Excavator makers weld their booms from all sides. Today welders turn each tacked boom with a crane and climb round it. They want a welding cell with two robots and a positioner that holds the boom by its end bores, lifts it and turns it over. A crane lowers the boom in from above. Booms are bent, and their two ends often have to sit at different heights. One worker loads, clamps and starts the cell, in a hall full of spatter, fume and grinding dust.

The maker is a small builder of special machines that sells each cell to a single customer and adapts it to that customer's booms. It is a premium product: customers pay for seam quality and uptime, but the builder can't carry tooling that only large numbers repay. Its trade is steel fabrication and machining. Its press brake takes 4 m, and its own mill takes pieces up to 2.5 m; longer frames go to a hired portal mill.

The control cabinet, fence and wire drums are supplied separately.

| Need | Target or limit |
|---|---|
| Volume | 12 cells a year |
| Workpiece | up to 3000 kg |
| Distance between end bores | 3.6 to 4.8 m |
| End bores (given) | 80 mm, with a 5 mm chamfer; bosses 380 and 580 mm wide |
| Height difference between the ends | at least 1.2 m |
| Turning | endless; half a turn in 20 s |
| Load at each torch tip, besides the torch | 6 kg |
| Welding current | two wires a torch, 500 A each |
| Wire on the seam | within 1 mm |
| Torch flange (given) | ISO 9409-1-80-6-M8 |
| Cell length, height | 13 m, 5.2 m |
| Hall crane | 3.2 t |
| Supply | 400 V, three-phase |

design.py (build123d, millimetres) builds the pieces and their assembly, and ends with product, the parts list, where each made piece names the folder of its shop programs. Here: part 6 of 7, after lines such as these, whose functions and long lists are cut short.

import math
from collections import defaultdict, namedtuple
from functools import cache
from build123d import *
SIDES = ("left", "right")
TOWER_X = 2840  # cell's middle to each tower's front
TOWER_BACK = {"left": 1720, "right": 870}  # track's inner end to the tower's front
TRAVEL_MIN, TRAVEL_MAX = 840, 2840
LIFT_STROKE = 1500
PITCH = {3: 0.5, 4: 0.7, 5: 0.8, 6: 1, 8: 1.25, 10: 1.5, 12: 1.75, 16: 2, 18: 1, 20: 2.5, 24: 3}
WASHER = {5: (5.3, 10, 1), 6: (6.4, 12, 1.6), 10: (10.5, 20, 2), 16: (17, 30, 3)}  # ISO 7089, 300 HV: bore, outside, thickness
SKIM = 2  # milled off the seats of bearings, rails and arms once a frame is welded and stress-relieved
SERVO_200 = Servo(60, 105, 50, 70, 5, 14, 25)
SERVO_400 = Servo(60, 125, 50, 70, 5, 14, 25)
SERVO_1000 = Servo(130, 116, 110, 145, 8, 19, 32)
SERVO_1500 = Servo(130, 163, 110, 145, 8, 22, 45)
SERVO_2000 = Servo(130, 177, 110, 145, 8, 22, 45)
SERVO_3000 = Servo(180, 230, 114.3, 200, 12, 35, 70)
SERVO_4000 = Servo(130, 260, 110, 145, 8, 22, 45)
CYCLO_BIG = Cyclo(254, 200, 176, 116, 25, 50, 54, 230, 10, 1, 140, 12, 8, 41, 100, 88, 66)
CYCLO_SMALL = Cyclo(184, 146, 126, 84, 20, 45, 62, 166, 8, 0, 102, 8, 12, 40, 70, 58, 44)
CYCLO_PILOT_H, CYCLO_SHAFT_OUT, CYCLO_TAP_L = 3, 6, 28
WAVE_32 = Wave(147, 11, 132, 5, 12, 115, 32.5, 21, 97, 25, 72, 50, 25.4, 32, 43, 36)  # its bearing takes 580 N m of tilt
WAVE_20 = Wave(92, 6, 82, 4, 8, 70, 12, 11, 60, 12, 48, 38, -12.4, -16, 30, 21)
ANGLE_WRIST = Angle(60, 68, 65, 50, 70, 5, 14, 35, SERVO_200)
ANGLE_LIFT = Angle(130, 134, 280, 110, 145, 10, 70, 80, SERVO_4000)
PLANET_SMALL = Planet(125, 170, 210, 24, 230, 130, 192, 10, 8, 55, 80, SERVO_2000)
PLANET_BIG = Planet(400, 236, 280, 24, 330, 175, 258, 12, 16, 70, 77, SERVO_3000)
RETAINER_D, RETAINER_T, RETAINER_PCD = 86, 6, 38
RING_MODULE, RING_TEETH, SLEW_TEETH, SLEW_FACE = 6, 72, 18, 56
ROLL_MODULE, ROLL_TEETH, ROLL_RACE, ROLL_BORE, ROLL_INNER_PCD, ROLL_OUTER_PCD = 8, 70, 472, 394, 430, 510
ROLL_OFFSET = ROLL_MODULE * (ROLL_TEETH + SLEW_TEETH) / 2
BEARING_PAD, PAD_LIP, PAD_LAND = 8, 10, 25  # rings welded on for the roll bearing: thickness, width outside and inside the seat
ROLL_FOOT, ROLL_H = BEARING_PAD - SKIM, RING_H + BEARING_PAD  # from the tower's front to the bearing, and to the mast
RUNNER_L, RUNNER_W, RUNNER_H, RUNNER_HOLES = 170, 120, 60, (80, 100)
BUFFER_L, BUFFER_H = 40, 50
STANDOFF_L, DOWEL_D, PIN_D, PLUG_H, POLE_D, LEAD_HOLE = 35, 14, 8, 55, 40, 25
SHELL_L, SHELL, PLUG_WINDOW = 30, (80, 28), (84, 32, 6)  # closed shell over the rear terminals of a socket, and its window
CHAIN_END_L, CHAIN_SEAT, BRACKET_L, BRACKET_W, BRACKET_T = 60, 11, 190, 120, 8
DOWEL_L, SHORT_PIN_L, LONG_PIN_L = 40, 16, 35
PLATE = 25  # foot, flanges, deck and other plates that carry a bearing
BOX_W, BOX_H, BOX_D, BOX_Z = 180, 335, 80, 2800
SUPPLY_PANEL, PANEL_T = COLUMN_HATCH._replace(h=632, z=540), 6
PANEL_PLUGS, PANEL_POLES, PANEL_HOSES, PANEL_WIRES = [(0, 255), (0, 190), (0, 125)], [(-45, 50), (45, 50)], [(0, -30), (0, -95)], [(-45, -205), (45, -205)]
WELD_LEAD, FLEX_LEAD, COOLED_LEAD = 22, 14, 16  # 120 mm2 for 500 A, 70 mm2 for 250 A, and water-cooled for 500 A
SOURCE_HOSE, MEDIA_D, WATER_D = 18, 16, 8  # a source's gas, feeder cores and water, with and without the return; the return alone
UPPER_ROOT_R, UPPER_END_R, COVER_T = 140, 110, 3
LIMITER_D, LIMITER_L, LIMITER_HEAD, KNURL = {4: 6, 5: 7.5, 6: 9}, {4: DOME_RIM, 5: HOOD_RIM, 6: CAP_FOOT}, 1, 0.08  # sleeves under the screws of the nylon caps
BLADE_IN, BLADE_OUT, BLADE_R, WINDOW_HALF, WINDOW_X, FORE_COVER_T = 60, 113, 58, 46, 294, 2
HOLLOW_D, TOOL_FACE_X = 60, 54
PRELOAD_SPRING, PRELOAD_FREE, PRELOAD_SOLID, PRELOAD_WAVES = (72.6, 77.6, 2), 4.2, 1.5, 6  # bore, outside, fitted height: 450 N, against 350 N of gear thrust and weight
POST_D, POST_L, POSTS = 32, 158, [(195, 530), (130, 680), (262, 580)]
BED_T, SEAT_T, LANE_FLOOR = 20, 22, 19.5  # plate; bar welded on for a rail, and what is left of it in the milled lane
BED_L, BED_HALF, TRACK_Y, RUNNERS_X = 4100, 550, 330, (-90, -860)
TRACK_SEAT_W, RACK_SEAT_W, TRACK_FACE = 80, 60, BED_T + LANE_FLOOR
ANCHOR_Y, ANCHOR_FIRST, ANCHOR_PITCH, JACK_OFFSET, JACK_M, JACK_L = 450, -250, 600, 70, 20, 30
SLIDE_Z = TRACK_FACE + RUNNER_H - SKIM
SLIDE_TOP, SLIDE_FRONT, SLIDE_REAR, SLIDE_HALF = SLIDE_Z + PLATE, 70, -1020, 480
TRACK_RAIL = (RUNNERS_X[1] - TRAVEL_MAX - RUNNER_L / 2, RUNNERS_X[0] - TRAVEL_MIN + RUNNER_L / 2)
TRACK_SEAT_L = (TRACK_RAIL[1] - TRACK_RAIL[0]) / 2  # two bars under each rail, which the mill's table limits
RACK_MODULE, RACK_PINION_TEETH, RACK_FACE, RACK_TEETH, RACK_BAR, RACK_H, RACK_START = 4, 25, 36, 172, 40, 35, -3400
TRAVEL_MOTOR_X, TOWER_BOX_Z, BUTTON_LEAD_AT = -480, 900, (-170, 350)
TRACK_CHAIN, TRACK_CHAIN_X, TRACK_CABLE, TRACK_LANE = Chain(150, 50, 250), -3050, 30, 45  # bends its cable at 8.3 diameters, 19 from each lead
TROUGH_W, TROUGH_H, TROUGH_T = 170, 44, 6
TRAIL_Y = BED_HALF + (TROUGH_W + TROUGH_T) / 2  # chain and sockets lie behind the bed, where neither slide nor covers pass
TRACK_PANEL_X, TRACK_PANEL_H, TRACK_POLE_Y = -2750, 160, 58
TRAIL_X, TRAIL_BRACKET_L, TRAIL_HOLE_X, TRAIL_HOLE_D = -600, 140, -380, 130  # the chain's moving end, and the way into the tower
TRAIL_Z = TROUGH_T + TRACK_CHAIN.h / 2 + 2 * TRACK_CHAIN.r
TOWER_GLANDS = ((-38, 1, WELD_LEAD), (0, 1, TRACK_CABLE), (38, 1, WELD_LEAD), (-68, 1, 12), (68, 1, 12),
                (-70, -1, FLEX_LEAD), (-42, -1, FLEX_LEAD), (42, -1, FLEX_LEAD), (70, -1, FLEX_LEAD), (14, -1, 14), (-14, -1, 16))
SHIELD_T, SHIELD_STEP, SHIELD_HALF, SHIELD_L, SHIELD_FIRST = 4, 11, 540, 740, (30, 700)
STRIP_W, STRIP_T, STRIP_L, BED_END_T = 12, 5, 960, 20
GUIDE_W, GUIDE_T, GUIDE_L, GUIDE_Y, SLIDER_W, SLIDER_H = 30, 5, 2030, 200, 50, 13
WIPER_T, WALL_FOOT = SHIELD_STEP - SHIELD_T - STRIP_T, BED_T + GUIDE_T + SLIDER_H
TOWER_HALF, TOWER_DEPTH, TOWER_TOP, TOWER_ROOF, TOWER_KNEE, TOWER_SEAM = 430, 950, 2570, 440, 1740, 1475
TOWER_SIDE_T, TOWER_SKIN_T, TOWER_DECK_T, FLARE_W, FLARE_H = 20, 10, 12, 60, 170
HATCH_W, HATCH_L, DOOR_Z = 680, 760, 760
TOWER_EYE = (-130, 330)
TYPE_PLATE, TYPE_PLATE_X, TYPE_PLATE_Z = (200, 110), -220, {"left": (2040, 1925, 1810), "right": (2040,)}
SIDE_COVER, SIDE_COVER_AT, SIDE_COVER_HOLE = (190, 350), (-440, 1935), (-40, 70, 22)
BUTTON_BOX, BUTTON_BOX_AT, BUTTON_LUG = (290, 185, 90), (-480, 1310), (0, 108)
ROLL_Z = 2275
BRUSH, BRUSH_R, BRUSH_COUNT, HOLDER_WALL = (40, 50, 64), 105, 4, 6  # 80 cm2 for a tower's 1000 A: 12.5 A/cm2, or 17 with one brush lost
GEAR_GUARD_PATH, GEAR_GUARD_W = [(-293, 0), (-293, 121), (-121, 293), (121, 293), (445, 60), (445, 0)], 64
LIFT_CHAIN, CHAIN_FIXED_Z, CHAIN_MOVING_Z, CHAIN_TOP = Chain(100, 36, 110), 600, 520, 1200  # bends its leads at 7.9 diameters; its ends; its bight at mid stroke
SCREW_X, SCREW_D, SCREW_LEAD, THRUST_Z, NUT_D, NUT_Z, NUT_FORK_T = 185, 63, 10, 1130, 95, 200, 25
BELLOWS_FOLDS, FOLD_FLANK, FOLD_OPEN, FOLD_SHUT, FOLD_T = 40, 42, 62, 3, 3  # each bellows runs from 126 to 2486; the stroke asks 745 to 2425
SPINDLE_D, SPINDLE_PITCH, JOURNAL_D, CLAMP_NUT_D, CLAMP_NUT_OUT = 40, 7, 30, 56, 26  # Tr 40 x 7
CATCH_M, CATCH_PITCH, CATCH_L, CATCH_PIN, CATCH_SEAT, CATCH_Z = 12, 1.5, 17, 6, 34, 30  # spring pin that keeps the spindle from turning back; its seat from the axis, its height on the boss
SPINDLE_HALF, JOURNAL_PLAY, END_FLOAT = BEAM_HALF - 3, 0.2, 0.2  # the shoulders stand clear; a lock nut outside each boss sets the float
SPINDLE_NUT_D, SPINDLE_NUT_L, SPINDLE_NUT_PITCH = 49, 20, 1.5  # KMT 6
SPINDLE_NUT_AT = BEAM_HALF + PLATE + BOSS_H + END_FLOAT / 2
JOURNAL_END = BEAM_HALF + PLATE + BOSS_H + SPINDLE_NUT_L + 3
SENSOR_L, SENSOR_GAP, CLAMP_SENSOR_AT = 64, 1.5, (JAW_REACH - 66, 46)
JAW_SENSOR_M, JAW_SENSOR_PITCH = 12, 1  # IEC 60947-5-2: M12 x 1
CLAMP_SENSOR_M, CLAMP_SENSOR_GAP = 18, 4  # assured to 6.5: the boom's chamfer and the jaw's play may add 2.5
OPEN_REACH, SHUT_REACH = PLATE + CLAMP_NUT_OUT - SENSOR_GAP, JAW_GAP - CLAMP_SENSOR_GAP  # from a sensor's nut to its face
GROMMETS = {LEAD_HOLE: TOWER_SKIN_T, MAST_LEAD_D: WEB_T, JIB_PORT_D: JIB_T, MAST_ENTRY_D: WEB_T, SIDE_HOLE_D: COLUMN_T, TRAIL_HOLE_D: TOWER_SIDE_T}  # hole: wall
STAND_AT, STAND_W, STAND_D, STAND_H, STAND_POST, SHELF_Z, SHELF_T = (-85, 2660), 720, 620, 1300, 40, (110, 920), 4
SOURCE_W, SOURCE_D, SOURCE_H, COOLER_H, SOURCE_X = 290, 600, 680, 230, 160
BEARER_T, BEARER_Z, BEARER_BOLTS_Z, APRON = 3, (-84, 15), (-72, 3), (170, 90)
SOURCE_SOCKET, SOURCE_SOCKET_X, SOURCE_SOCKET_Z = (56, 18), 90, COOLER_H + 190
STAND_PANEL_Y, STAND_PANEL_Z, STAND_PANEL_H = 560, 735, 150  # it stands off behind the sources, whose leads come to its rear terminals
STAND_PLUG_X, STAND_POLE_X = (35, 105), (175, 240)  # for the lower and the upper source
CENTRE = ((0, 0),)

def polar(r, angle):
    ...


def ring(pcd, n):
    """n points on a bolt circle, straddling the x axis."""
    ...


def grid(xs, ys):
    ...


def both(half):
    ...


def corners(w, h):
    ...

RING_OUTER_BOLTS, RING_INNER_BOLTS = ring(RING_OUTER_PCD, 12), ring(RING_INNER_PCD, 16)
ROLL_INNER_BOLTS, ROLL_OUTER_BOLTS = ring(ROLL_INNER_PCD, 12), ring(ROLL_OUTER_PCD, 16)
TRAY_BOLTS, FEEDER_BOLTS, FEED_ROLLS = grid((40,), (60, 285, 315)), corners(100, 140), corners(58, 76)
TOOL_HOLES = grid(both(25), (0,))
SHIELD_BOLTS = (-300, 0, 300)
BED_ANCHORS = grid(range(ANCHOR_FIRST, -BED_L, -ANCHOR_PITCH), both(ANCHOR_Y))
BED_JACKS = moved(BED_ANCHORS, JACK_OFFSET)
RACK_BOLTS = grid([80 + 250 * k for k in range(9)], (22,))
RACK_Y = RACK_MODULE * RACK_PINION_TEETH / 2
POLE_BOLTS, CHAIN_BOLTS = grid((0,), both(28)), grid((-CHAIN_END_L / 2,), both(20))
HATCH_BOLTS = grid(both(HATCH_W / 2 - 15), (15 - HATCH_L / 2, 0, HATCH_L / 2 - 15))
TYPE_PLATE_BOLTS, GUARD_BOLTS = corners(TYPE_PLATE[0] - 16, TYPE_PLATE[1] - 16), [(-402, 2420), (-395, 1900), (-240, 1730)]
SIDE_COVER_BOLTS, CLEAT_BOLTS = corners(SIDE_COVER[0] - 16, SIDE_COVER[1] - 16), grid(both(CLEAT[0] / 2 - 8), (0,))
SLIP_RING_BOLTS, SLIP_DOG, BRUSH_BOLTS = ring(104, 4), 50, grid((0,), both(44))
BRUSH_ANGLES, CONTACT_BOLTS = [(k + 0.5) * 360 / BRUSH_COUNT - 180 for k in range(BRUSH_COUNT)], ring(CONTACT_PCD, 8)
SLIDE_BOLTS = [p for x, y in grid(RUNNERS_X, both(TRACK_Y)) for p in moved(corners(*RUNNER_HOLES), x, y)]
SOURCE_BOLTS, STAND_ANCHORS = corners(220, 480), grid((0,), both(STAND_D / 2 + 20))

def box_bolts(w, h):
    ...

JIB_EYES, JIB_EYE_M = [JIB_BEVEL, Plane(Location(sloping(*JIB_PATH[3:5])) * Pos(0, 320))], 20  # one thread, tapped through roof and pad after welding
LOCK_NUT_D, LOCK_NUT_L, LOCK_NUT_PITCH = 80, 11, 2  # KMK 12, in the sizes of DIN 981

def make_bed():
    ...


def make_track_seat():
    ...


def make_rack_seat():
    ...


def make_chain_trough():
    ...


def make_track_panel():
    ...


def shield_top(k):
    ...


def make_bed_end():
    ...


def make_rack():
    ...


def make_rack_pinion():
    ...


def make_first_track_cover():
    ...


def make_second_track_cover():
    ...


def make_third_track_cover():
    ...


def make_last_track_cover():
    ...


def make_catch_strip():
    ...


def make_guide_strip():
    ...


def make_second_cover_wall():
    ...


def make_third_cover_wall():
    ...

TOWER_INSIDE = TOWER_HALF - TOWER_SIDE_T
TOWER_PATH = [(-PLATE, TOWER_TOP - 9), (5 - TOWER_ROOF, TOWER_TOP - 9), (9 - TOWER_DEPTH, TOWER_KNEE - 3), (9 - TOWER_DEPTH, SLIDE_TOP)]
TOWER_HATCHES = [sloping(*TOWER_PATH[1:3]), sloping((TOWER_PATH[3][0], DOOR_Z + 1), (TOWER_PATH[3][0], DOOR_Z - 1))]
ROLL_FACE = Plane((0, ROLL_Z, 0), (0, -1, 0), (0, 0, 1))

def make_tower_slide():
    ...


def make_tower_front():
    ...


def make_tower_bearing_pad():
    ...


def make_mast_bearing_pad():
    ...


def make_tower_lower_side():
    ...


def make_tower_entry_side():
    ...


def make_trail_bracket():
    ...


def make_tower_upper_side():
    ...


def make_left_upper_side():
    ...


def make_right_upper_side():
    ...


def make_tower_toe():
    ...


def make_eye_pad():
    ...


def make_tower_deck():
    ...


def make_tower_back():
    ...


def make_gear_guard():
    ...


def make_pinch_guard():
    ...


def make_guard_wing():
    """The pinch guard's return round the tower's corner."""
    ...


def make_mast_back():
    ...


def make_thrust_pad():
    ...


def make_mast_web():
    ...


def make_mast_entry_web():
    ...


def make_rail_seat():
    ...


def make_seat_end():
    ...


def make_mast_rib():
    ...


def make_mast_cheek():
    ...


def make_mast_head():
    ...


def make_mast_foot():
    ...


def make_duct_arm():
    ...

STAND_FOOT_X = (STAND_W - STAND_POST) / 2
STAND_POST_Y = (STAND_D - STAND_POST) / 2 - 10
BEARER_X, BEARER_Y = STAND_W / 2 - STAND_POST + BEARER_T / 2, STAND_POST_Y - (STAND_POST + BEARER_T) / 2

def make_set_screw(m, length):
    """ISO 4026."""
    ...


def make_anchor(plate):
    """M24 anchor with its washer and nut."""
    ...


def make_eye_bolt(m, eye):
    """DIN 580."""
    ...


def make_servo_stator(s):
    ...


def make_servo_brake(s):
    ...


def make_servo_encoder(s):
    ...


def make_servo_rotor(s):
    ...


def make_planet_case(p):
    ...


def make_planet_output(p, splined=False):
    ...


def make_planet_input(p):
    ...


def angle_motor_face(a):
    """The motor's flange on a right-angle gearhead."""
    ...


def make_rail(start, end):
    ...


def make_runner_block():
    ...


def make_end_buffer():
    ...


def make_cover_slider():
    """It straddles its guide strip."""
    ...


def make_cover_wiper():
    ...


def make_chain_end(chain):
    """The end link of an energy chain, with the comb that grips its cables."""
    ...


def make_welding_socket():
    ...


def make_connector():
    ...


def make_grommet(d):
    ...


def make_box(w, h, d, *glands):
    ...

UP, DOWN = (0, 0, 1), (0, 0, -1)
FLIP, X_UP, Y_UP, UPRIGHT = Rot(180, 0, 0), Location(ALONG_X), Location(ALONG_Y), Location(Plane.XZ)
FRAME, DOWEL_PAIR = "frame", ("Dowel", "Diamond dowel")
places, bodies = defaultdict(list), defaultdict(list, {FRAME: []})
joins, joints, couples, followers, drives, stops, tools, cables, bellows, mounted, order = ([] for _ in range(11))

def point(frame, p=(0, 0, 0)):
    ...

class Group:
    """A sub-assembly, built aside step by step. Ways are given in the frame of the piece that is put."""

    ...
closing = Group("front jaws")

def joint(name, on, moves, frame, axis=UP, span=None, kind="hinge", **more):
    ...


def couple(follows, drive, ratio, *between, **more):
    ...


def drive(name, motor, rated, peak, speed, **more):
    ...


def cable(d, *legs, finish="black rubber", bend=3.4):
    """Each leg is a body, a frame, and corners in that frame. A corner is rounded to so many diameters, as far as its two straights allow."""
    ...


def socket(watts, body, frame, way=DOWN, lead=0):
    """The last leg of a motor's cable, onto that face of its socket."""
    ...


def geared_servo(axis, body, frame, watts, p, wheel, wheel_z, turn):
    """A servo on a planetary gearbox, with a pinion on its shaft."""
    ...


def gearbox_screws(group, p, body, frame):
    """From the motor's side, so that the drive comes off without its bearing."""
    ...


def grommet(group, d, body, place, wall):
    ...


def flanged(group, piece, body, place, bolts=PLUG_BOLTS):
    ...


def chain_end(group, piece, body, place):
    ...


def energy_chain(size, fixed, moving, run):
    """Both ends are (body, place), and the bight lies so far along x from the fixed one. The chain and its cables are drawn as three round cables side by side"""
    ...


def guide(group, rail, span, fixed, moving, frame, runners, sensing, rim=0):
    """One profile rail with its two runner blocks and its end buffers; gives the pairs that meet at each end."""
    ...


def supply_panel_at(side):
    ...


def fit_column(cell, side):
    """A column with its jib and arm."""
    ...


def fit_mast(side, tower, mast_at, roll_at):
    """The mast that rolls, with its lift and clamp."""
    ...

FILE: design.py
def fit_tower(cell, side):
    """A track with its tower."""
    tower, mast, travel, roll = (f"{side} {n}" for n in ("tower", "mast", "travel", "roll"))
    tower_at, back = Rot(0, 0, 180 * SIDES.index(side)) * Pos(-TOWER_X, 0, 0), TOWER_BACK[side]
    bed_at, far = tower_at * Pos(back, 0, 0), 1 - 2 * SIDES.index(side)
    bed = cell.put("Bed", FRAME, bed_at)
    for x in (-BED_END_T, -SHIELD_L):
        cell.put("Bed end", FRAME, bed_at * Pos(x, 0, BED_T) * X_UP, (0, 1, 0), weld=[bed])
    for x, y in grid(both(TRACK_SEAT_L / 2), both(TRACK_Y)):
        cell.put("Track seat", FRAME, bed_at * Pos(sum(TRACK_RAIL) / 2 + x, y, BED_T), weld=[bed])
    cell.put("Rack seat", FRAME, bed_at * Pos(RACK_START, RACK_Y, BED_T), weld=[bed])
    for y in both(GUIDE_Y):
        cell.put("Guide strip", FRAME, bed_at * Pos(-SHIELD_L - 4, y, BED_T), weld=[bed])
    fixed_at, panel_at = bed_at * Pos(TRACK_CHAIN_X, far * TRAIL_Y, TROUGH_T) * Rot(0, 0, 180), bed_at * Pos(TRACK_PANEL_X + PANEL_T, far * TRAIL_Y, TRACK_PANEL_H / 2) * X_UP
    trough = cell.put("Chain trough", FRAME, fixed_at * X_UP, (0, 1, 0), weld=[bed])
    cell.put("Track panel", FRAME, panel_at * Pos(0, 0, -PANEL_T), (0, 1, 0), weld=[trough])
    cell.row("Jacking screw", FRAME, bed_at, BED_JACKS, 1)  # they level the two beds to each other in a recess of the floor, and are backed off once the grout has set
    mounted.extend([bed, *cell.row("Short anchor", FRAME, bed_at, BED_ANCHORS, BED_T)])
    for y in both(TRACK_Y):
        ends = guide(cell, "Track rail", TRACK_RAIL, FRAME, tower, bed_at * Pos(0, y, TRACK_FACE), [x - back for x in RUNNERS_X], far * y > 0, -LANE_FLOOR)
    span = (back - TRAVEL_MAX, back - TRAVEL_MIN)
    joint(travel, FRAME, tower, tower_at * Pos(TRAVEL_MOTOR_X, 0, SLIDE_Z), (1, 0, 0), span, "slide")
    stops.extend({"joint": travel, "at": at, "between": list(pair)} for at, pair in zip(span, ends))
    rack_at = bed_at * Pos(RACK_START, RACK_Y, TRACK_FACE)
    rack = cell.put("Rack", FRAME, rack_at)
    cell.screws(10, 50, FRAME, rack_at, RACK_BOLTS, RACK_H)
    flanged(cell, "Connector", FRAME, panel_at * Rot(0, 0, 90))
    for y in both(TRACK_POLE_Y):
        flanged(cell, "Welding socket", FRAME, panel_at * Pos(y, 0), POLE_BOLTS)
    chain_end(cell, "Track chain end", FRAME, fixed_at)

    drawn_out = (back - SLIDE_FRONT - 2 * STRIP_W - SHIELD_L) / 3
    covers = (("Last", FRAME, back - SHIELD_L), ("Third", f"{side} third cover", SLIDE_FRONT + STRIP_W + 2 * drawn_out), ("Second", f"{side} second cover", SLIDE_FRONT + drawn_out))

    # Strips and rear walls are stitch-welded to the covers, 15 in every 150, and each cover is then pressed flat to 0.5
    def front_edge(g, k, body, sheet, x):
        """The strip that pulls the next cover out, and the wiper that bears on it."""
        edge_at = tower_at * Pos(x - STRIP_W, 0, shield_top(k) - SHIELD_T - STRIP_T)
        strip = g.put("Catch strip", body, edge_at, DOWN, weld=[sheet])
        g.put("Cover wiper", body, edge_at, DOWN, glue=[strip])
        return strip

    dogs, catches = {}, {}
    for k, (piece, body, rear) in zip((3, 2, 1), covers):
        g = Group(f"{side} {piece.lower()} track cover")
        sheet = g.put(f"{piece} track cover", body, tower_at * Pos(rear, 0, 0) * X_UP)
        dogs[k] = g.put("Catch strip", body, tower_at * Pos(rear, 0, shield_top(k)), weld=[sheet])
        if body != FRAME:
            catches[k] = [g.put(f"{piece} cover wall", body, tower_at * Pos(rear, 0, 0) * X_UP, DOWN, weld=[sheet]), front_edge(g, k, body, sheet, rear + SHIELD_L)]
            feet = grid((rear + STRIP_W / 2,), both(GUIDE_Y))
            g.row("Cover slider", body, tower_at, feet, WALL_FOOT, below=True)
            g.screws(5, 16, body, tower_at, feet, WALL_FOOT - 6, below=True)
        cell.take(g, tower_at)
        if body == FRAME:
            cell.screws(6, 12, FRAME, bed_at, grid((-BED_END_T / 2,), SHIELD_BOLTS), shield_top(k))
        else:
            pulled, pushed = span[0] + SHIELD_FIRST[1] + (k - 1) * SHIELD_L - 2 * k * STRIP_W, span[1] + SLIDE_FRONT + (k - 1) * STRIP_W
            joint(body, FRAME, body, tower_at * Pos(rear, 0, BED_T), (1, 0, 0), (pulled - rear - 2 * STRIP_W, pushed - rear + 2 * STRIP_W), "slide", lifts_off=True)  # rests on its guide strips

    g, side_on = Group(tower), tower_at * UPRIGHT
    slide = g.put("Tower slide", tower, tower_at * Pos(0, 0, SLIDE_Z))
    front = g.put("Tower front", tower, tower_at * Pos(-PLATE, 0, 0) * X_UP, weld=[slide])
    walls = ((TOWER_INSIDE, UP), (-TOWER_HALF, DOWN))[::far]
    lower = [g.put(piece, tower, side_on * Pos(0, 0, z), way, weld=[slide, front]) for piece, (z, way) in zip(("Tower lower side", "Tower entry side"), walls)]
    for z, way in walls:
        g.put("Tower toe", tower, side_on * Pos(0, SLIDE_TOP, z), way, weld=[slide, front])
    deck = g.put("Tower deck", tower, tower_at * Pos(0, 0, TOWER_SEAM), weld=[front, *lower])
    upper = [g.put(piece, tower, side_on * Pos(0, 0, z), way, weld=[deck, front]) for piece, (z, way) in zip((f"{side.title()} upper side", "Tower upper side"), walls)]
    b, eyes, roof_z = Group(f"{tower} back"), grid(TOWER_EYE[:1], both(TOWER_EYE[1])), TOWER_PATH[0][1] + TOWER_SKIN_T / 2
    skin = b.put("Tower back", tower, side_on)
    for x, y in eyes:
        b.put("Eye pad", tower, tower_at * Pos(x, y, roof_z - TOWER_SKIN_T - PLATE), DOWN, weld=[skin])
    g.take(b, tower_at, (-1, 0, 0), 1000)
    joins.extend([skin, other, "weld"] for other in (slide, front, *lower, *upper))
    moving_at = tower_at * Pos(TRAIL_X, far * TRAIL_Y, TRAIL_Z - TRACK_CHAIN.h / 2) * Rot(0, 0, 180)
    g.put("Trail bracket", tower, moving_at * (Pos(0, 0, -BRACKET_T) if far > 0 else FLIP), (0, -1, 0), weld=lower[1:])
    g.row("Tower eye bolt", tower, tower_at, eyes, roof_z)
    grommet(g, TRAIL_HOLE_D, tower, tower_at * Pos(TRAIL_HOLE_X, far * (TOWER_HALF - TOWER_SIDE_T / 2), TRAIL_Z) * (Y_UP if far > 0 else UPRIGHT), lower[1])
    grommet(g, LEAD_HOLE, tower, tower_at * Pos(TOWER_PATH[3][0], *BUTTON_LEAD_AT) * X_UP * FLIP, skin)
    chain_end(g, "Track chain end", tower, moving_at)

    travel_at = tower_at * Pos(TRAVEL_MOTOR_X, 0, SLIDE_TOP) * FLIP
    along_rack = TRAVEL_MOTOR_X - back - RACK_START - math.pi * RACK_MODULE / 2
    unit, motor, small = geared_servo(travel, tower, travel_at, 1500, PLANET_SMALL, "Rack pinion", PLANET_SMALL.reach - RACK_FACE, -90 - math.degrees(along_rack / RACK_Y))
    g.take(unit, tower_at)
    g.by_way_of(tower_at, (0, 0, 450), (-1000, 0, 0))
    gearbox_screws(g, PLANET_SMALL, tower, travel_at)
    g.by_way_of(tower_at, (0, 0, 600), (-1000, 0, 0))
    couple(f"{travel} pinion", travel, -math.degrees(1 / RACK_Y), small, rack)
    drive(travel, motor, 5000, 15000, 100)

    roll_at = tower_at * X_UP * Location(ROLL_FACE)
    g.put("Tower bearing pad", tower, roll_at, weld=[front])
    for half, way in ((Pos(), UP), (Pos(0, 0, GEAR_GUARD_W) * FLIP, DOWN)):
        g.put("Gear guard", tower, roll_at * half, way, weld=[front])
    guard = g.put("Pinch guard", tower, tower_at * X_UP)
    g.put("Guard wing", tower, side_on * Pos(0, 0, TOWER_HALF), weld=[guard])
    g.screws(8, 30, tower, tower_at * X_UP, GUARD_BOLTS, TOWER_SIDE_T)
    cell.take(g, tower_at)
    for s in (-1, 1):
        cell.screws(12, 40, tower, tower_at, [p for p in SLIDE_BOLTS if s * p[1] > 0], SLIDE_TOP)
        cell.by_way_of(tower_at, (0, 0, DOOR_Z), (0, -s * 150, 0), (-1200, 0, 0))
    terminals_at = tower_at * Pos(-PLATE, 0, TOWER_BOX_Z) * X_UP * FLIP
    cell.put("Tower box", tower, terminals_at, travel=1100)
    cell.screws(5, 16, tower, terminals_at, box_bolts(BOX_W, BOX_H), 6)
    g = Group(f"{side} first track cover")
    sheet = g.put("First track cover", tower, tower_at * X_UP)
    catches[0] = [slide, front_edge(g, 0, tower, sheet, SHIELD_FIRST[1])]
    followers.extend({"joint": covers[3 - k][1], "between": [dogs[k], *catches[k - 1]], "pushed": True} for k in (1, 2))
    cell.take(g, tower_at)
    cell.screws(6, 12, tower, tower_at, grid((SLIDE_FRONT - 20,), SHIELD_BOLTS), shield_top(0))

    g, toothed = fit_mast(side, tower, tower_at * Pos(BEARING_PAD, 0, ROLL_Z), roll_at)
    cell.take(g, roll_at)
    cell.screws(16, 60, tower, roll_at, ROLL_INNER_BOLTS, -PLATE, below=True)
    cell.by_way_of(tower_at, (-150, 0, 0), (0, 0, -125), (-1000, 0, 0))
    joint(roll, tower, mast, roll_at)
    roll_drive_at = roll_at * Pos(ROLL_OFFSET, 0, -PLATE)
    unit, motor, small = geared_servo(roll, tower, roll_drive_at, 3000, PLANET_BIG, "Roll pinion", 0, 180 / SLEW_TEETH)
    cell.take(unit, roll_at)
    cell.by_way_of(tower_at, (-110, 0, 0), (0, 0, 130), (-1000, 0, 0))
    gearbox_screws(cell, PLANET_BIG, tower, roll_drive_at)
    cell.by_way_of(tower_at, (-600, 0, 0), (0, 0, 130), (-1000, 0, 0))
    couple(f"{roll} pinion", roll, -ROLL_TEETH / SLEW_TEETH, small, toothed)
    drive(roll, motor, 17500, 24000, 11.5)  # 14.3 N m x 1556 x 0.8
    cell.unit([("Slip ring stator", tower, roll_at), ("Slip ring rotor", mast, roll_at)], DOWN, 1000)
    cell.screws(6, 20, tower, roll_at, SLIP_RING_BOLTS, -PLATE - 8, below=True)
    for a in BRUSH_ANGLES:
        brush_at = roll_at * Rot(0, 0, a) * Pos(BRUSH_R, 0, 0)
        cell.unit([("Brush holder", tower, brush_at), ("Return brush", tower, brush_at)], DOWN, 120)
        cell.screws(6, 20, tower, brush_at, BRUSH_BOLTS, -PLATE - 8, below=True)
    for plane in TOWER_HATCHES:
        hatch_at = side_on * Location(plane) * Pos(0, 0, TOWER_SKIN_T / 2)
        cell.put("Tower hatch", tower, hatch_at)
        cell.screws(6, 12, tower, hatch_at, HATCH_BOLTS, COVER_T)
    box_at, *plates = (Pos(point(tower_at, (x, 0, 0))[0], -TOWER_HALF, z) * UPRIGHT for x, z in (BUTTON_BOX_AT, *grid((TYPE_PLATE_X,), TYPE_PLATE_Z[side])))
    for plate_at in plates:
        cell.put("Type plate", tower, plate_at)
        cell.screws(4, 10, tower, plate_at, TYPE_PLATE_BOLTS, FORE_COVER_T)
    if side == "left":
        cover_at = side_on * Pos(*SIDE_COVER_AT, TOWER_HALF)
        cell.put("Side cover", tower, cover_at)
        cell.screws(4, 10, tower, cover_at, SIDE_COVER_BOLTS, FORE_COVER_T)
    lid_at = box_at * Pos(0, 0, BUTTON_BOX[2])
    cell.unit([("Button box", tower, box_at), ("Buttons", tower, lid_at), ("Stop button", tower, lid_at * Pos(62, -46, 0))])
    cell.screws(5, 16, tower, box_at, [*box_bolts(*BUTTON_BOX[:2]), BUTTON_LUG], 6)

    # energy chain and button box to the terminal box; from there to the motors, the slip ring and the brushes
    x, low, high, near, mid = -PLATE - BOX_D / 2, TOWER_BOX_Z - BOX_H / 2, TOWER_BOX_Z + BOX_H / 2, -far * (TOWER_HALF + BUTTON_BOX[2] / 2), TRACK_CHAIN.h / 2
    energy_chain(TRACK_CHAIN, (FRAME, fixed_at), (tower, moving_at), TRACK_CHAIN.r + 20 + (back - TRAVEL_MIN) / 2)
    (buttons_y, *_), (travel_y, *_), *upper_glands = TOWER_GLANDS[3:]
    for (y, _, d), s in zip(TOWER_GLANDS, (-1, 0, 1)):
        lane, entry = s * TRACK_LANE, TRAIL_HOLE_X + far * s * TRACK_LANE
        cable(d, (FRAME, panel_at, *[(s * TRACK_POLE_Y, 0, -SHELL_L - run) for run in (0, 55)]), (FRAME, fixed_at, *[(-CHAIN_END_L - run, -lane, mid) for run in (55, 0)]), bend=7)
        cable(d, (tower, moving_at, (-CHAIN_END_L, -lane, mid)), (tower, tower_at, (entry, far * TRAIL_Y + lane, TRAIL_Z), (entry, y, TRAIL_Z), (x, y, TRAIL_Z), (x, y, low)), bend=(140 + far * lane * (far * s < 0)) / d)
    hanging = [(BUTTON_BOX_AT[0], near, BUTTON_BOX_AT[1] - BUTTON_BOX[1] / 2), (BUTTON_BOX_AT[0] - 10, near, 750), (-700, near, SLIDE_TOP + 15), (-1040, near, SLIDE_TOP + 15)]
    y, z = BUTTON_LEAD_AT
    cable(12, (tower, tower_at, *hanging, (-1040, near, z), (-1040, y, z), (-330, y, z), (x, buttons_y, z), (x, buttons_y, low)), finish=LEAD, bend=6)
    for s, end in ((-1, TRACK_RAIL[0] - BUFFER_L / 2), (1, TRACK_RAIL[1] + BUFFER_L / 2)):
        across, z = TRACK_PANEL_X - 130 + 5 * s, TRACK_PANEL_H / 2 + 28 - 4 * s
        on_bed = [(along, far * y, BED_T + 4) for along, y in ((end, TRACK_Y + 38), (end, TRACK_Y + 65), (across, TRACK_Y + 65), (across, BED_HALF - 30))]
        cable(5, (FRAME, bed_at, *on_bed, (across, far * BED_HALF, z), (across, far * TRAIL_Y, z), (TRACK_PANEL_X + PANEL_T - SHELL_L, far * TRAIL_Y, z)), finish=LEAD)
    cable(12, (tower, tower_at, (x, travel_y, low), (x, travel_y, low - 110)), socket(1500, tower, travel_at * Pos(0, 0, -PLANET_SMALL.length), lead=130))
    ends = [(tower, roll_at, (*polar(BRUSH_R, a), -220), (*polar(BRUSH_R, a), -PLATE - 50)) for a in BRUSH_ANGLES]
    ends += [socket(3000, tower, roll_drive_at * Pos(0, 0, -PLANET_BIG.length), (1, 0, 0), 110), (tower, roll_at, (ROLL_OFFSET + 150, -170, -300), (0, -170, -300), (0, 0, -300), (0, 0, -190))]
    for (y, _, d), end in zip(upper_glands, ends):
        spread = [(-220, y + math.copysign(160, y), TOWER_SEAM + 230)] if abs(y) > 20 else []
        cable(d, (tower, tower_at, (x, y, high), (x, y, high + 130), (-220, y, TOWER_SEAM - 70), *spread), end)


def fit_sources(cell):
    """Four welding sources, two for each torch, in a two-tier stand."""
    g, stand_at = Group("stand"), Pos(*STAND_AT, 0)
    rear_posts = []
    for x in both(STAND_FOOT_X):
        foot = g.put("Stand foot", FRAME, stand_at * Pos(x, 0, 0))
        rear_posts += [g.put("Stand post", FRAME, stand_at * Pos(x, y, 0), weld=[foot]) for y in both(STAND_POST_Y)][1:]
        mounted.append(foot)
    g.put("Stand panel", FRAME, stand_at * Pos(0, 0, STAND_PANEL_Z), (0, 1, 0), weld=rear_posts)
    for z in SHELF_Z:
        t, shelf_at = Group(f"shelf at {z}"), stand_at * Pos(0, 0, z)
        shelf = t.put("Stand shelf", FRAME, shelf_at * UPRIGHT)
        t.put("Shelf apron", FRAME, shelf_at * Pos(0, SHELF_T - STAND_D / 2, -SHELF_T) * UPRIGHT, weld=[shelf])
        halves = [shelf_at, shelf_at * Rot(0, 0, 180)]
        for half in halves:
            t.put("Shelf bearer", FRAME, half, (1, 0, 0), weld=[shelf])
        g.take(t, stand_at, UP, STAND_H)
        for half in halves:
            bolts = grid(both(STAND_FOOT_X), BEARER_BOLTS_Z)
            g.screws(8, 55, FRAME, half * UPRIGHT, bolts, STAND_POST_Y + STAND_POST / 2)
            g.row("Nut M8", FRAME, half * UPRIGHT, bolts, BEARER_Y - BEARER_T / 2, below=True, travel=20)
    rear_at = stand_at * Rot(0, 0, 180) * UPRIGHT * Pos(0, STAND_PANEL_Z, STAND_PANEL_Y + PANEL_T / 2)
    rear, mouth, turn = SOURCE_D / 2, SOURCE_D / 2 + SOURCE_SOCKET[1], SOURCE_D / 2 + 120
    for z, x in grid(SHELF_Z[::-1], both(SOURCE_X)):
        source_at, s, tier, panel_at = stand_at * Pos(x, 0, z), math.copysign(1, x), SHELF_Z.index(z), supply_panel_at(SIDES[x > 0])
        poles = [Pos(across, -rear, SOURCE_SOCKET_Z) * UPRIGHT for across in both(SOURCE_SOCKET_X)] + [Pos(s * SOURCE_SOCKET_X, rear, SOURCE_SOCKET_Z) * Y_UP]
        g.unit([(piece, FRAME, source_at) for piece in ("Welding source", "Source panel", "Cooler front")] + [("Source socket", FRAME, source_at * at) for at in poles], (0, -1, 0), 700)
        g.screws(8, 16, FRAME, source_at, SOURCE_BOLTS, -SHELF_T, below=True)

        # mains, control and welding return, to the rear terminals on the stand's panel
        plug_x, pole_x, out = s * STAND_PLUG_X[tier], s * STAND_POLE_X[tier], s * (STAND_W / 2 + 28)
        plug_at, pole_at = rear_at * Pos(-plug_x, 0) * Rot(0, 0, 90 - 180 * tier), rear_at * Pos(-pole_x, 0)
        flanged(g, "Connector", FRAME, plug_at)
        flanged(g, "Welding socket", FRAME, pole_at, POLE_BOLTS)
        for d, off in ((16, 15), (8, -20)):
            high = z + COOLER_H + 100 + (2 * tier - 1) * off
            cable(d, (FRAME, stand_at, (plug_x, rear, high), (plug_x, turn + off, high)), (FRAME, plug_at, (-off, 0, turn + off - STAND_PANEL_Y), (-off, 0, -SHELL_L)))
        cable(WELD_LEAD, (FRAME, source_at, *[(-SOURCE_SOCKET_X, -y, high) for y, high in ((mouth, SOURCE_SOCKET_Z), (turn, SOURCE_SOCKET_Z), (turn, 40))]),
              (FRAME, stand_at, (out, -turn, z + 40), (out, turn, z + 220 - 180 * tier), (pole_x, turn, z + 220 - 180 * tier)), (FRAME, pole_at, (0, 0, turn - STAND_PANEL_Y), (0, 0, -SHELL_L)))

        # its own welding lead and its own hose to the column, and the line that keeps its pulses in step with its neighbour's
        pole, hose = PANEL_POLES[tier == (x > 0)], PANEL_HOSES[tier == (x > 0)]
        for d, across, y, high, reach, at in ((WELD_LEAD, s * SOURCE_SOCKET_X, mouth, SOURCE_SOCKET_Z, 440 - s * pole[0], pole), (SOURCE_HOSE, 0, rear, COOLER_H / 2, 230 + 60 * tier, hose)):
            cable(d, (FRAME, source_at, (across, y, high), (across, rear + reach - 30, high)), (FRAME, panel_at, (*at, reach), (*at, PLUG_H)))
        if tier:
            cable(6, (FRAME, stand_at, *[(x + s * 132, rear + y, high) for y, high in ((0, z + 280), (40, z + 280), (40, SHELF_Z[0] + 520), (0, SHELF_Z[0] + 520))]), finish=LEAD)
    cell.take(g, stand_at)
    mounted.extend(cell.put("Long anchor", FRAME, stand_at * Pos(x, y, PLATE), travel=60) for x in both(STAND_FOOT_X) for _, y in STAND_ANCHORS)


def arms(*poses):
    return {f"{side} {f'A{k}' if k else 'jib'}": angle for side, pose in zip(SIDES, poses) for k, angle in enumerate(pose)}


def positioner(travel, lift, roll):
    """The towers face each other and move as one."""
    return {"left travel": travel, "right travel": -travel, "left lift": lift, "right lift": lift, "left roll": roll, "right roll": -roll}


@cache
def shape(make, *sizes):
    return make(*sizes)


def copies(piece, make, *sizes):
    return [place * shape(make, *sizes) for place in places[piece]]


# ---------------------------------------------------------------- what each piece is
S355, S235, A356, AL6061, AL5052 = "structural steel S355", "mild steel S235", "aluminium A356", "aluminium 6061-T6", "aluminium 5052-H32"
CASE_STEEL, CRMO, BRONZE = "case-hardening steel 16MnCr5", "alloy steel 42CrMo4", "phosphor bronze"
BEIGE, RED, GREY, PALE, LEAD, BLACK, STEEL = "#c8c4a4 paint", "#e5332a paint", "#55575a paint", "#dcdcd8 plastic", "#8f908c plastic", "black paint", "bright steel"
MADE = {
    (S355, RED): ["Column front", "Column rear", "Column foot", "Column flange"],
    (S355, BEIGE): ["Slew deck", "Jib flange", "Jib neck", "Jib floor", "Jib side", "Jib roof", "Jib rib", "Jib pad", "Tower slide", "Tower front", "Mast back", "Mast web", "Rail seat", "Mast rib", "Mast cheek",
                    "Seat end", "Tower bearing pad", "Mast bearing pad", "Mast head", "Mast foot", "Carriage plate", "Nut fork", "Clamp beam", "Rod steady", "End plate", "Jaw", "First track cover", "Second track cover", "Third track cover", "Last track cover",
                    "Jib doubler", "Mast entry web", "Thrust pad"],
    (S235, BEIGE): ["Slew skirt", "Outrigger", "Stirrup", "Bed end", "Catch strip", "Guide strip", "Tower lower side", "Tower upper side",
                    "Tower toe", "Tower deck", "Tower back", "Eye pad", "Tower hatch", "Cable duct", "Duct arm", "Visor", "Gear guard", "Chain bracket", "Second cover wall", "Third cover wall", "Jib eye pad",
                    "Deck block", "Tower entry side", "Left upper side", "Right upper side", "Side cover", "Trail bracket", "Carriage skirt"],
    (S235, GREY): ["Bed", "Stand foot", "Stand post", "Stand shelf", "Stand panel", "Chain trough", "Track seat", "Rack seat", "Track panel", "Shelf bearer", "Shelf apron"],
    (S235, RED): ["Pinch guard", "Guard wing", "Column hatch", "Supply panel"],
    (S235, "zinc steel"): ["A3 motor plate", "A4 motor plate", "A5 motor plate", "A6 motor plate", "Mandrel washer", "Pinion retainer"],
    (A356, BEIGE): ["Arm base", "Shoulder", "Upper arm", "Elbow"],
    (A356, RED): ["Forearm"],
    (AL6061, BEIGE): ["Base floor", "Feeder carrier"],
    (AL6061, "aluminium"): ["Gear cover", "Wrist cap", "Elbow tube", "Roll tube"],
    (AL6061, RED): ["Wrist body"],
    (AL5052, RED): ["Upper arm cover", "Forearm cover"],
    (AL5052, BEIGE): ["Feeder tray", "Base hatch"],
    (AL5052, "aluminium"): ["Base lid", "Wrist lid", "Type plate"],
    ("PA12", RED): ["Motor cap", "Elbow cap", "Cable dome"],
    ("PA12", BEIGE): ["Motor hood"],
    (CASE_STEEL, STEEL): ["Slew pinion", "Rack pinion", "Motor pinion", "Centre wheel"],
    (CRMO, STEEL): ["Hub tube", "Hollow shaft", "Wrist spacer", "Nut spacer", "Pinion sleeve", "Mandrel", "Rack"],
    ("hardened shaft steel", "ground steel"): ["Guide rod"],
    ("copper", "copper"): ["Contact ring", "Return post"],
    ("phenolic laminate", "#6b4226 plastic"): ["Ring insulator", "Feeder pad"],
    (BRONZE, "bronze"): ["Jaw bush"],
    ("cast iron", BEIGE): ["Spindle boss", "Lock boss"],
    ("FR4", "green plastic"): ["Brake board"],
}
SERVOS = {200: SERVO_200, 400: SERVO_400, 1000: SERVO_1000, 1500: SERVO_1500, 2000: SERVO_2000, 3000: SERVO_3000, 4000: SERVO_4000}
SERVO_DATA = {200: (0.64, 1.3), 400: (1.27, 1.7), 1000: (4.8, 5.5), 1500: (7.2, 8), 2000: (9.55, 9.5), 3000: (14.3, 19), 4000: (12.7, 13)}  # rated N m, kg
SERVO_PARTS = {"stator": (BLACK, 0.55), "brake": ("dark grey paint", 0.17), "encoder": ("black plastic", 0.03), "rotor": (STEEL, 0.25)}  # finish, share of the mass
BRUSH_UNIT = "welding current return brush 300 A, copper-graphite 40 x 50, in an insulating holder with a 45 N constant-force spring"


def tapped(m, points, a, b, on=Plane.XY, male=False, pitch=None):
    return [{"male": male, "d": m, "pitch": pitch or PITCH[m], "from": point(Location(on), (x, y, a)), "to": point(Location(on), (x, y, b))} for x, y in points]


def sold_as(name, *parts, material="steel", **more):
    """The pieces (piece, finish, kg, threads) of one bought unit."""
    return {piece: {"bought": name, "material": material, "finish": finish, "grams": round(1000 * kg, 1), **({"threads": threads[0]} if threads else {}), **more} for piece, finish, kg, *threads in parts}

def bought_pieces():
    units = [{piece: {"bought": f"ISO4762 {piece[6:]}", "finish": "black steel"} for piece in places if piece.startswith("Screw M")},
             {f"Washer M{m}": {"bought": f"ISO7089 M{m}"} for m in WASHER}, {"Nut M8": {"bought": "ISO4032 M8"}},
             {piece: {"bought": f"ISO2338 {d}x{length}"} for piece, d, length in (("Dowel", DOWEL_D, DOWEL_L), ("Long pin", PIN_D, LONG_PIN_L), ("Short pin", PIN_D, SHORT_PIN_L))}]
    for watts, (torque, kg) in SERVO_DATA.items():
        units.append(sold_as(f"AC servo motor 400 V {watts} W, {torque} N m, with 24 V spring brake and multi-turn absolute encoder", *[(f"Servo {watts} W {part}", finish, kg * share) for part, (finish, share) in SERVO_PARTS.items()]))
    for name, c, data, kg in (("Large cycloidal", CYCLO_BIG, "41 to 1, 980 N m", 14), ("Small cycloidal", CYCLO_SMALL, "37 to 1, 490 N m", 8)):
        units.append(sold_as(f"hollow cycloidal reducer with angular-contact main bearings and lip seals, {data}, bore {c.bore}", (f"{name} case", "grey steel", 0.4 * kg), (f"{name} output", STEEL, 0.45 * kg),
                             (f"{name} input", STEEL, 0.15 * kg, tapped(5, ring(c.shaft_pcd, 6), -c.end - CYCLO_SHAFT_OUT, 12 - c.end - CYCLO_SHAFT_OUT))))
    for name, w, data, kg in (("A4 strain wave", WAVE_32, "hollow unit 32, 80 to 1, 118 N m", 4.1), ("A5 strain wave", WAVE_20, "flat hollow unit 20, 80 to 1, 34 N m", 0.8)):
        units.append(sold_as(f"strain wave reducer with crossed roller bearing, {data}, bore {w.bore}", (f"{name} case", "grey steel", 0.74 * kg), (f"{name} output", STEEL, 0.2 * kg, tapped(w.m, ring(w.out_pcd, w.n), w.out_z, 0.4 * w.out_z)),
                             (f"{name} input", STEEL, 0.06 * kg, tapped(3, ring(w.shaft_pcd, 6), w.end, w.neck))))
    for p, torque, kg, shaft_end in ((PLANET_SMALL, "2000 N m", 36, []), (PLANET_BIG, "5500 N m rated and 8000 N m peak", 85, [tapped(8, ring(RETAINER_PCD, 3), PLANET_BIG.reach, PLANET_BIG.reach - 20)])):
        name, threads = f"Planetary {p.ratio}", tapped(p.motor.m, ring(p.motor.pcd, 4), -p.length, 22 - p.length)
        units.append(sold_as(f"planetary gearbox {p.ratio} to 1, {torque}", (f"{name} case", GREY, 0.67 * kg, threads), (f"{name} output", STEEL, 0.3 * kg, *shaft_end), (f"{name} input", STEEL, 0.03 * kg)))
    for name, a, data, kg in (("A6 gearhead", ANGLE_WRIST, "10 to 1, 15 N m, backlash under 4 arcmin", 1.2), ("Lift gearhead", ANGLE_LIFT, "15 to 1, 190 N m", 22)):
        units.append(sold_as(f"right-angle gearbox {data}", (f"{name} case", "aluminium", 0.65 * kg, tapped(a.m, ring(a.pcd, 4), 0, -2 * a.m) + tapped(a.motor.m, ring(a.motor.pcd, 4), 0, a.motor.flange / 4, angle_motor_face(a))),
                             (f"{name} output", STEEL, 0.28 * kg), (f"{name} input", STEEL, 0.07 * kg)))
    for name, size, kg in (("Wrist bearing", "61812, 60 x 78 x 10", 0.1), ("Pinion bearing", "61801, 12 x 21 x 5", 0.006), ("Pinion head bearing", "61901, 12 x 24 x 6", 0.011)):
        units.append(sold_as(f"sealed thin section ball bearing {size}", (f"{name} outer ring", STEEL, 0.55 * kg), (f"{name} inner ring", STEEL, 0.45 * kg), material="bearing steel"))
    for piece, size, kg in (("A3 motor pulley", "24 teeth, bore 19", 0.06), ("A3 pulley", "80 teeth, bore 44", 1), ("A4 motor pulley", "36 teeth, bore 14", 0.08), ("A4 pulley", "36 teeth, no flanges, hub recessed 50 H7", 0.15),
                            ("Motor pulley", "30 teeth, bore 14", 0.05), ("A5 pulley", "30 teeth, recessed 38 H7, bearing seat 21", 0.05), ("Gearhead pulley", "25 teeth, bore 14", 0.03), ("A6 pulley", "40 teeth, bore 12", 0.09)):
        units.append(sold_as(f"timing pulley HTD 5M, {size}", (piece, "aluminium", kg), material="aluminium 6061"))
    for piece, size, kg in (("A3 belt", "25 wide, 2250 long", 0.22), ("A4 belt", "9 wide, 310 long", 0.01), ("A5 belt", "9 wide, 980 long", 0.035), ("A6 belt", "9 wide, 545 long, high-torque type for 300 N of working pull", 0.02)):
        units.append(sold_as(f"timing belt HTD 5M, {size}", (piece, "black rubber", kg), material="rubber", flexible=True))
    for side, piece in grid(SIDES, ("lower", "upper")):
        units.append(sold_as(f"spatter-proof way bellows with end frames, {BELLOWS_FOLDS} folds, {piece} {side}", (f"Bellows {piece} {side}", "#454a54 plastic", 5), material="fabric"))
    units.append(sold_as("case-hardened spur pinion, module 8, 18 teeth, splined bore DIN 5480 N 70 x 3", ("Roll pinion", STEEL, 6)))
    for piece, d, length, kg in (("Diamond dowel", DOWEL_D, DOWEL_L, 0.038), ("Diamond pin", PIN_D, LONG_PIN_L, 0.011)):
        units.append(sold_as(f"hardened diamond locating pin {d} x {length}", (piece, "ground steel", kg)))
    for m, length in LIMITER_L.items():
        units.append(sold_as(f"headed, knurled steel compression limiter for M{m}, {LIMITER_D[m]} x {length}", (f"Limiter M{m}", "zinc steel", round(m * (length + 2) / 24000, 4))))
    for d, wall in GROMMETS.items():
        units.append(sold_as(f"rubber grommet for a {d} hole in a {wall} wall", (f"Grommet {d}", "black rubber", d / 3000), material="rubber"))
    for hand in ("right-hand", "left-hand"):
        units.append(sold_as(f"flanged lead screw nut Tr 40 x 7, {hand}", (f"Clamp nut {hand}", "bronze", 1.3, tapped(SPINDLE_D, CENTRE, CLAMP_NUT_OUT, -50, pitch=SPINDLE_PITCH)), material="bronze"))
    units += [
        sold_as("preloaded four-point slewing bearing 580, internal teeth module 6 x 72, with lip seals", ("Slewing outer ring", GREY, 28, tapped(16, RING_OUTER_BOLTS, -SKIM, 30)), ("Slewing inner ring", "grey steel", 25)),
        sold_as("preloaded four-point slewing bearing 576, hardened external teeth module 8 x 70, with lip seals", ("Roll inner ring", GREY, 25, tapped(16, ROLL_INNER_BOLTS, ROLL_FOOT, 40)), ("Roll outer ring", "grey steel", 30)),
        sold_as("hardened bevel pinion shaft, module 1.5, 19 teeth, lapped with its wheel", ("Bevel pinion", STEEL, 0.1)),
        sold_as("hardened bevel wheel, module 1.5, 57 teeth, bore 60 with key, lapped with its pinion", ("Crown wheel", STEEL, 0.17)),
        sold_as("ground shim 12 x 14.5, from a set of 0.3 to 0.7 in steps of 0.02", ("Pinion shim", STEEL, 0.0002)),
        sold_as("ground shim 60 x 64, from a set of 0.3 to 0.7 in steps of 0.02", ("Crown shim", STEEL, 0.0015)),
        sold_as(f"nested wave spring for a 78 bore, {PRELOAD_FREE} free, 450 N at {PRELOAD_SPRING[2]}", ("Preload spring", STEEL, 0.007), material="spring steel"),
        sold_as("precision lock nut KMT 6, M30 x 1.5, with locking pins", ("Spindle nut", "black steel", 0.17, tapped(JOURNAL_D, CENTRE, 0, SPINDLE_NUT_L, pitch=SPINDLE_NUT_PITCH))),
        sold_as("bearing lock nut KMK 12, M60 x 2, with locking insert", ("Lock nut", "black steel", 0.17, tapped(HOLLOW_D, CENTRE, 0, LOCK_NUT_L, pitch=LOCK_NUT_PITCH))),
        sold_as("radial shaft seal 60 x 72 x 8", ("Shaft seal", "black rubber", 0.015), material="rubber NBR"),
        sold_as("profile rail size 45, 2940 long", ("Track rail", "ground steel", 30.6), material="bearing steel"),
        sold_as("profile rail size 45, 2200 long", ("Lift rail", "ground steel", 22.9), material="bearing steel"),
        sold_as("profile rail runner block size 45, long flanged, with wipers, 94 kN", ("Runner block", "ground steel", 3.7, tapped(12, corners(*RUNNER_HOLES), RUNNER_H, RUNNER_H - 22)), material="bearing steel"),
        sold_as("way cover slider for a 30 guide", ("Cover slider", "black plastic", 0.01), material="acetal (POM)"),
        sold_as("nylon glide and wiper strip 11 x 2", ("Cover wiper", "black plastic", 0.024), material="PA6"),
        sold_as("rail end buffer", ("End buffer", BLACK, 0.8)),
        sold_as("rail end buffer with inductive end sensor, 24 V", ("Sensing buffer", BLACK, 0.8)),
        sold_as("inductive sensor M12 x 1, 4 mm range, 24 V", ("Jaw sensor", "nickel", 0.04, tapped(JAW_SENSOR_M, CENTRE, 0, -OPEN_REACH, male=True, pitch=JAW_SENSOR_PITCH))),
        sold_as("weld-proof inductive sensor M18 x 1, 8 mm range, 24 V", ("Clamp sensor", "nickel", 0.08, tapped(CLAMP_SENSOR_M, CENTRE, 0, SHUT_REACH - SENSOR_L, male=True))),
        sold_as("welding earth clamp with switchable magnet, 600 A", ("Earth clamp", BLACK, 1.4), material="steel and neodymium magnet"),
        sold_as("tubular cable lug for two leads of 70 mm2, M12", ("Cable lug", "copper", 0.1), material="copper"),
        sold_as("thick washer DIN 7349, 13 x 30 x 6", ("Thick washer", "zinc steel", 0.027)),
        sold_as("conical spring washer DIN 6796, 13 x 29 x 3, 3.95 free", ("Spring washer", "black steel", 0.012), material="spring steel"),
        sold_as("flanged insulating bush for M6, 8.8 x 4, flange 14 x 3", ("Insulating bush", "#6b4226 plastic", 0.0007), material="phenolic laminate"),
        sold_as("cable cleat for four leads of 14", ("Cable cleat", "black plastic", 0.05), material="PA6-GF30"),
        sold_as("energy chain {} x {}, R {}: end link with strain relief".format(*LIFT_CHAIN), ("Lift chain end", "black plastic", 0.15), material="PA6-GF30"),
        sold_as("energy chain {} x {}, R {}, with separators: end link with strain relief".format(*TRACK_CHAIN), ("Track chain end", "black plastic", 0.3), material="PA6-GF30"),
        sold_as("insulated welding current socket, 600 A", ("Welding socket", "black plastic", 0.25, tapped(12, CENTRE, -SHELL_L, 20 - SHELL_L)), material="brass"),
        sold_as("sleeved current and water adapter for a cooled welding lead, 500 A, M12", ("Water adapter", "black plastic", 0.18, tapped(12, CENTRE, 0, 16, male=True)), material="brass"),
        sold_as("wire assist drive 42 V 40 W, torque-controlled", ("Wire assist", BLACK, 2.2)),
        sold_as("bulkhead block with quick couplings for gas, air, water flow and water return, and a 42 V 10 A insert for feeder and assist drive", ("Hose coupling", "brass", 0.7), material="brass"),
        sold_as("valve block with two 24 V air valves", ("Valve block", BLACK, 0.5), material="aluminium"),
        sold_as("ball screw 63 x 10 with nut, safety nut and thrust bearing block", ("Ball screw", STEEL, 66, tapped(SCREW_D, CENTRE, NUT_Z - LIFT_STROKE / 2 - 120, THRUST_Z - 1, male=True, pitch=SCREW_LEAD)),
                ("Ball nut", "grey steel", 6.5, tapped(SCREW_D, CENTRE, -70, 110, pitch=SCREW_LEAD)), ("Thrust block", "black steel", 13)),
        sold_as("indexing plunger M12 x 1.5, pin 6, stroke 6, without rest position", ("Spindle catch", "black steel", 0.06, tapped(CATCH_M, CENTRE, 0, -CATCH_L, male=True, pitch=CATCH_PITCH))),
        sold_as("lead screw Tr 40 x 7, right-hand and left-hand halves, its journals with M30 x 1.5, six radial holes 6.5 and hexagon ends",
                ("Clamp spindle", STEEL, 15.2, tapped(SPINDLE_D, CENTRE, *both(SPINDLE_HALF), male=True, pitch=SPINDLE_PITCH)
                 + [t for s in (-1, 1) for t in tapped(JOURNAL_D, CENTRE, s * JOURNAL_END, s * (SPINDLE_NUT_AT - 3), male=True, pitch=SPINDLE_NUT_PITCH)])),
        sold_as("self-locking nut DIN 985, size M4", ("Nut M4", "zinc steel", 0.001, tapped(4, CENTRE, 0, 5))),
        sold_as("set screw ISO 4026 M6 x 8", ("Set screw M6", "black steel", 0.0013, tapped(6, CENTRE, 0, 8, male=True))),
        sold_as("set screw ISO 4026 M10 x 16", ("Set screw M10", "black steel", 0.008, tapped(10, CENTRE, 0, 16, male=True))),
        sold_as("set screw ISO 4026 M20 x 30", ("Jacking screw", "black steel", 0.06, tapped(JACK_M, CENTRE, 0, JACK_L, male=True))),
        sold_as("floor anchor M24 with nut and washer, to clamp 25", ("Long anchor", "zinc steel", 0.4)),
        sold_as("floor anchor M24 with nut and washer, to clamp 20", ("Short anchor", "zinc steel", 0.4)),
        sold_as("eye bolt DIN 580 M20", ("Jib eye bolt", "zinc steel", 0.45, tapped(JIB_EYE_M, CENTRE, 0, -30, male=True))),
        sold_as("eye bolt DIN 580 M24", ("Tower eye bolt", "zinc steel", 0.8, tapped(24, CENTRE, 0, -36, male=True))),
        sold_as("hexagon standoff M4 x 35, male and female", ("Standoff", "zinc steel", 0.011, tapped(4, CENTRE, 0, -8, male=True) + tapped(4, CENTRE, STANDOFF_L, STANDOFF_L - 12))),
        sold_as("insulating post 32 x 158, M12 stud and M10 insert", ("Insulator", "#b9b59c plastic", 0.25, tapped(12, CENTRE, 0, -20, male=True) + tapped(10, CENTRE, POST_L, POST_L - 20)), material="PA6-GF30"),
        sold_as("slip ring capsule, 4 x 400 V 25 A and 16 signal rings", ("Slip ring stator", "aluminium", 1.8), ("Slip ring rotor", "aluminium", 1.6)),
        sold_as(BRUSH_UNIT, ("Brush holder", "black plastic", 0.7), material="PPS-GF40"),
        sold_as(BRUSH_UNIT, ("Return brush", "copper", 0.7), material="copper"),
        sold_as("heavy-duty connector, keyed and earthed, with inserts for 400 V 40 A and for signals", ("Connector", GREY, 0.6), material="aluminium"),
        sold_as("terminal box 180 x 335 x 80, IP65, with three blanked glands and a rear grommet", ("Terminal box", PALE, 2), material="PC"),
        sold_as("terminal box 180 x 335 x 80, IP65, with earth bar, insulated welding return bar and eleven cable glands", ("Tower box", PALE, 2.5), material="PC"),
        sold_as("sensor terminal box 80 x 100 x 50, IP65, with four cable glands", ("Clamp box", PALE, 0.3), material="PC"),
        sold_as("sensor terminal box 80 x 100 x 50, IP65, with a rear grommet", ("Socket box", PALE, 0.3), material="PC"),
        sold_as("control station with a key switch, seven buttons, a two-channel emergency stop and a cable gland, 24 V", ("Button box", PALE, 1.8), ("Buttons", "#b8bab8 plastic", 0.15), ("Stop button", "red plastic", 0.04), material="PC"),
        sold_as("water-cooled two-wire robot torch 2 x 500 A with shock sensor and laser seam camera", ("Torch mount", "aluminium", 0.7), ("Torch neck", "black plastic", 0.8), ("Gas nozzle", "copper", 0.25), ("Seam camera", "aluminium", 0.45), material="brass"),
        sold_as("four-roll wire feeder 42 V 180 W", ("Feeder drive", "#2b2b2e paint", 3.4, tapped(6, FEEDER_BOLTS, 0, 14)), ("Feeder rolls", STEEL, 0.9)),
        sold_as("spring balancer 15 to 30 N, with 2 m of coated cord and a hose strap", ("Hose balancer", "#8fa9b8 paint", 0.7, tapped(6, TOOL_HOLES, 0, 12))),
        sold_as("pneumatic nozzle reamer, 7 bar", ("Nozzle reamer", "aluminium", 1.4, tapped(6, TOOL_HOLES, 0, 14))),
        sold_as("pneumatic wire cutter, 7 bar", ("Wire cutter", BLACK, 1.2, tapped(6, TOOL_HOLES, 0, 14))),
        sold_as("MAG welding source 400 V 25 kVA 500 A with water cooler", ("Welding source", "#d5252c paint", 48, tapped(8, SOURCE_BOLTS, 0, 16)), ("Source panel", "#5f7d70 plastic", 0.3), ("Cooler front", "black plastic", 0.3),
                ("Source socket", "black plastic", 0.1)),
        sold_as("excavator boom, the customer's tacked workpiece", ("Boom", "#6f6a68 paint", 850), prop=True),
    ]
    return {piece: entry for unit in units for piece, entry in unit.items()}


if __name__ == "__main__":
    cell = Group()
    for side in SIDES:
        fit_tower(cell, side)
    cell.put("Boom", "left carriage", Pos(), (0, -1, 0), 1500)  # it pivots on the cones of both clamps, and the towers move together
    order += closing.steps
    for side in SIDES:
        fit_column(cell, side)
    fit_sources(cell)

    assembly = Compound(children=[
        *copies("Bed", make_bed),  # Bed
        *copies("Bed end", make_bed_end),  # Bed end
        *copies("Track seat", make_track_seat),  # Track seat
        *copies("Rack seat", make_rack_seat),  # Rack seat
        *copies("Jacking screw", make_set_screw, JACK_M, JACK_L),  # Jacking screw
        *copies("Short anchor", make_anchor, BED_T),  # Short anchor
        *copies("Track rail", make_rail, *TRACK_RAIL),  # Track rail
        *copies("Runner block", make_runner_block),  # Runner block
        *copies("Sensing buffer", make_end_buffer),  # Sensing buffer
        *copies("End buffer", make_end_buffer),  # End buffer
        *copies("Rack", make_rack),  # Rack
        *copies("Connector", make_connector),  # Connector
        *copies("Welding socket", make_welding_socket),  # Welding socket
        *copies("Chain trough", make_chain_trough),  # Chain trough
        *copies("Track panel", make_track_panel),  # Track panel
        *copies("Track chain end", make_chain_end, TRACK_CHAIN),  # Track chain end
        *copies("Guide strip", make_guide_strip),  # Guide strip
        *copies("Last track cover", make_last_track_cover),  # Last track cover
        *copies("Catch strip", make_catch_strip),  # Catch strip
        *copies("Third track cover", make_third_track_cover),  # Third track cover
        *copies("Second track cover", make_second_track_cover),  # Second track cover
        *copies("Third cover wall", make_third_cover_wall),  # Third cover wall
        *copies("Second cover wall", make_second_cover_wall),  # Second cover wall
        *copies("Cover slider", make_cover_slider),  # Cover slider
        *copies("Cover wiper", make_cover_wiper),  # Cover wiper
        *copies("Tower slide", make_tower_slide),  # Tower slide
        *copies("Tower front", make_tower_front),  # Tower front
        *copies("Tower bearing pad", make_tower_bearing_pad),  # Tower bearing pad
        *copies("Tower lower side", make_tower_lower_side),  # Tower lower side
        *copies("Tower entry side", make_tower_entry_side),  # Tower entry side
        *copies("Trail bracket", make_trail_bracket),  # Trail bracket
        *copies("Tower toe", make_tower_toe),  # Tower toe
        *copies("Tower deck", make_tower_deck),  # Tower deck
        *copies("Tower upper side", make_tower_upper_side),  # Tower upper side
        *copies("Left upper side", make_left_upper_side),  # Left upper side
        *copies("Right upper side", make_right_upper_side),  # Right upper side
        *copies("Tower back", make_tower_back),  # Tower back
        *copies("Eye pad", make_eye_pad),  # Eye pad
        *copies("Tower eye bolt", make_eye_bolt, 24, 50),  # Tower eye bolt
        *copies("Grommet 130", make_grommet, TRAIL_HOLE_D),  # Grommet 130
        *copies("Grommet 25", make_grommet, LEAD_HOLE),  # Grommet 25
        *copies("Planetary 125 case", make_planet_case, PLANET_SMALL),  # Planetary 125 case
        *copies("Planetary 125 output", make_planet_output, PLANET_SMALL),  # Planetary 125 output
        *copies("Planetary 125 input", make_planet_input, PLANET_SMALL),  # Planetary 125 input
        *copies("Rack pinion", make_rack_pinion),  # Rack pinion
        *copies("Set screw M10", make_set_screw, 10, 16),  # Set screw M10
        *copies("Servo 1500 W stator", make_servo_stator, SERVO_1500),  # Servo 1500 W stator
        *copies("Servo 1500 W brake", make_servo_brake, SERVO_1500),  # Servo 1500 W brake
        *copies("Servo 1500 W encoder", make_servo_encoder, SERVO_1500),  # Servo 1500 W encoder
        *copies("Servo 1500 W rotor", make_servo_rotor, SERVO_1500),  # Servo 1500 W rotor
        *copies("Gear guard", make_gear_guard),  # Gear guard
        *copies("Pinch guard", make_pinch_guard),  # Pinch guard
        *copies("Guard wing", make_guard_wing),  # Guard wing
        *copies("Tower box", make_box, BOX_W, BOX_H, BOX_D, *TOWER_GLANDS),  # Tower box
        *copies("First track cover", make_first_track_cover),  # First track cover
        *copies("Mast back", make_mast_back),  # Mast back
        *copies("Mast bearing pad", make_mast_bearing_pad),  # Mast bearing pad
        *copies("Mast web", make_mast_web),  # Mast web
        *copies("Mast entry web", make_mast_entry_web),  # Mast entry web
        *copies("Thrust pad", make_thrust_pad),  # Thrust pad
        *copies("Mast rib", make_mast_rib),  # Mast rib
        *copies("Rail seat", make_rail_seat),  # Rail seat
        *copies("Seat end", make_seat_end),  # Seat end
        *copies("Mast cheek", make_mast_cheek),  # Mast cheek
        *copies("Mast foot", make_mast_foot),  # Mast foot
        *copies("Mast head", make_mast_head),  # Mast head
        *copies("Duct arm", make_duct_arm),  # Duct arm
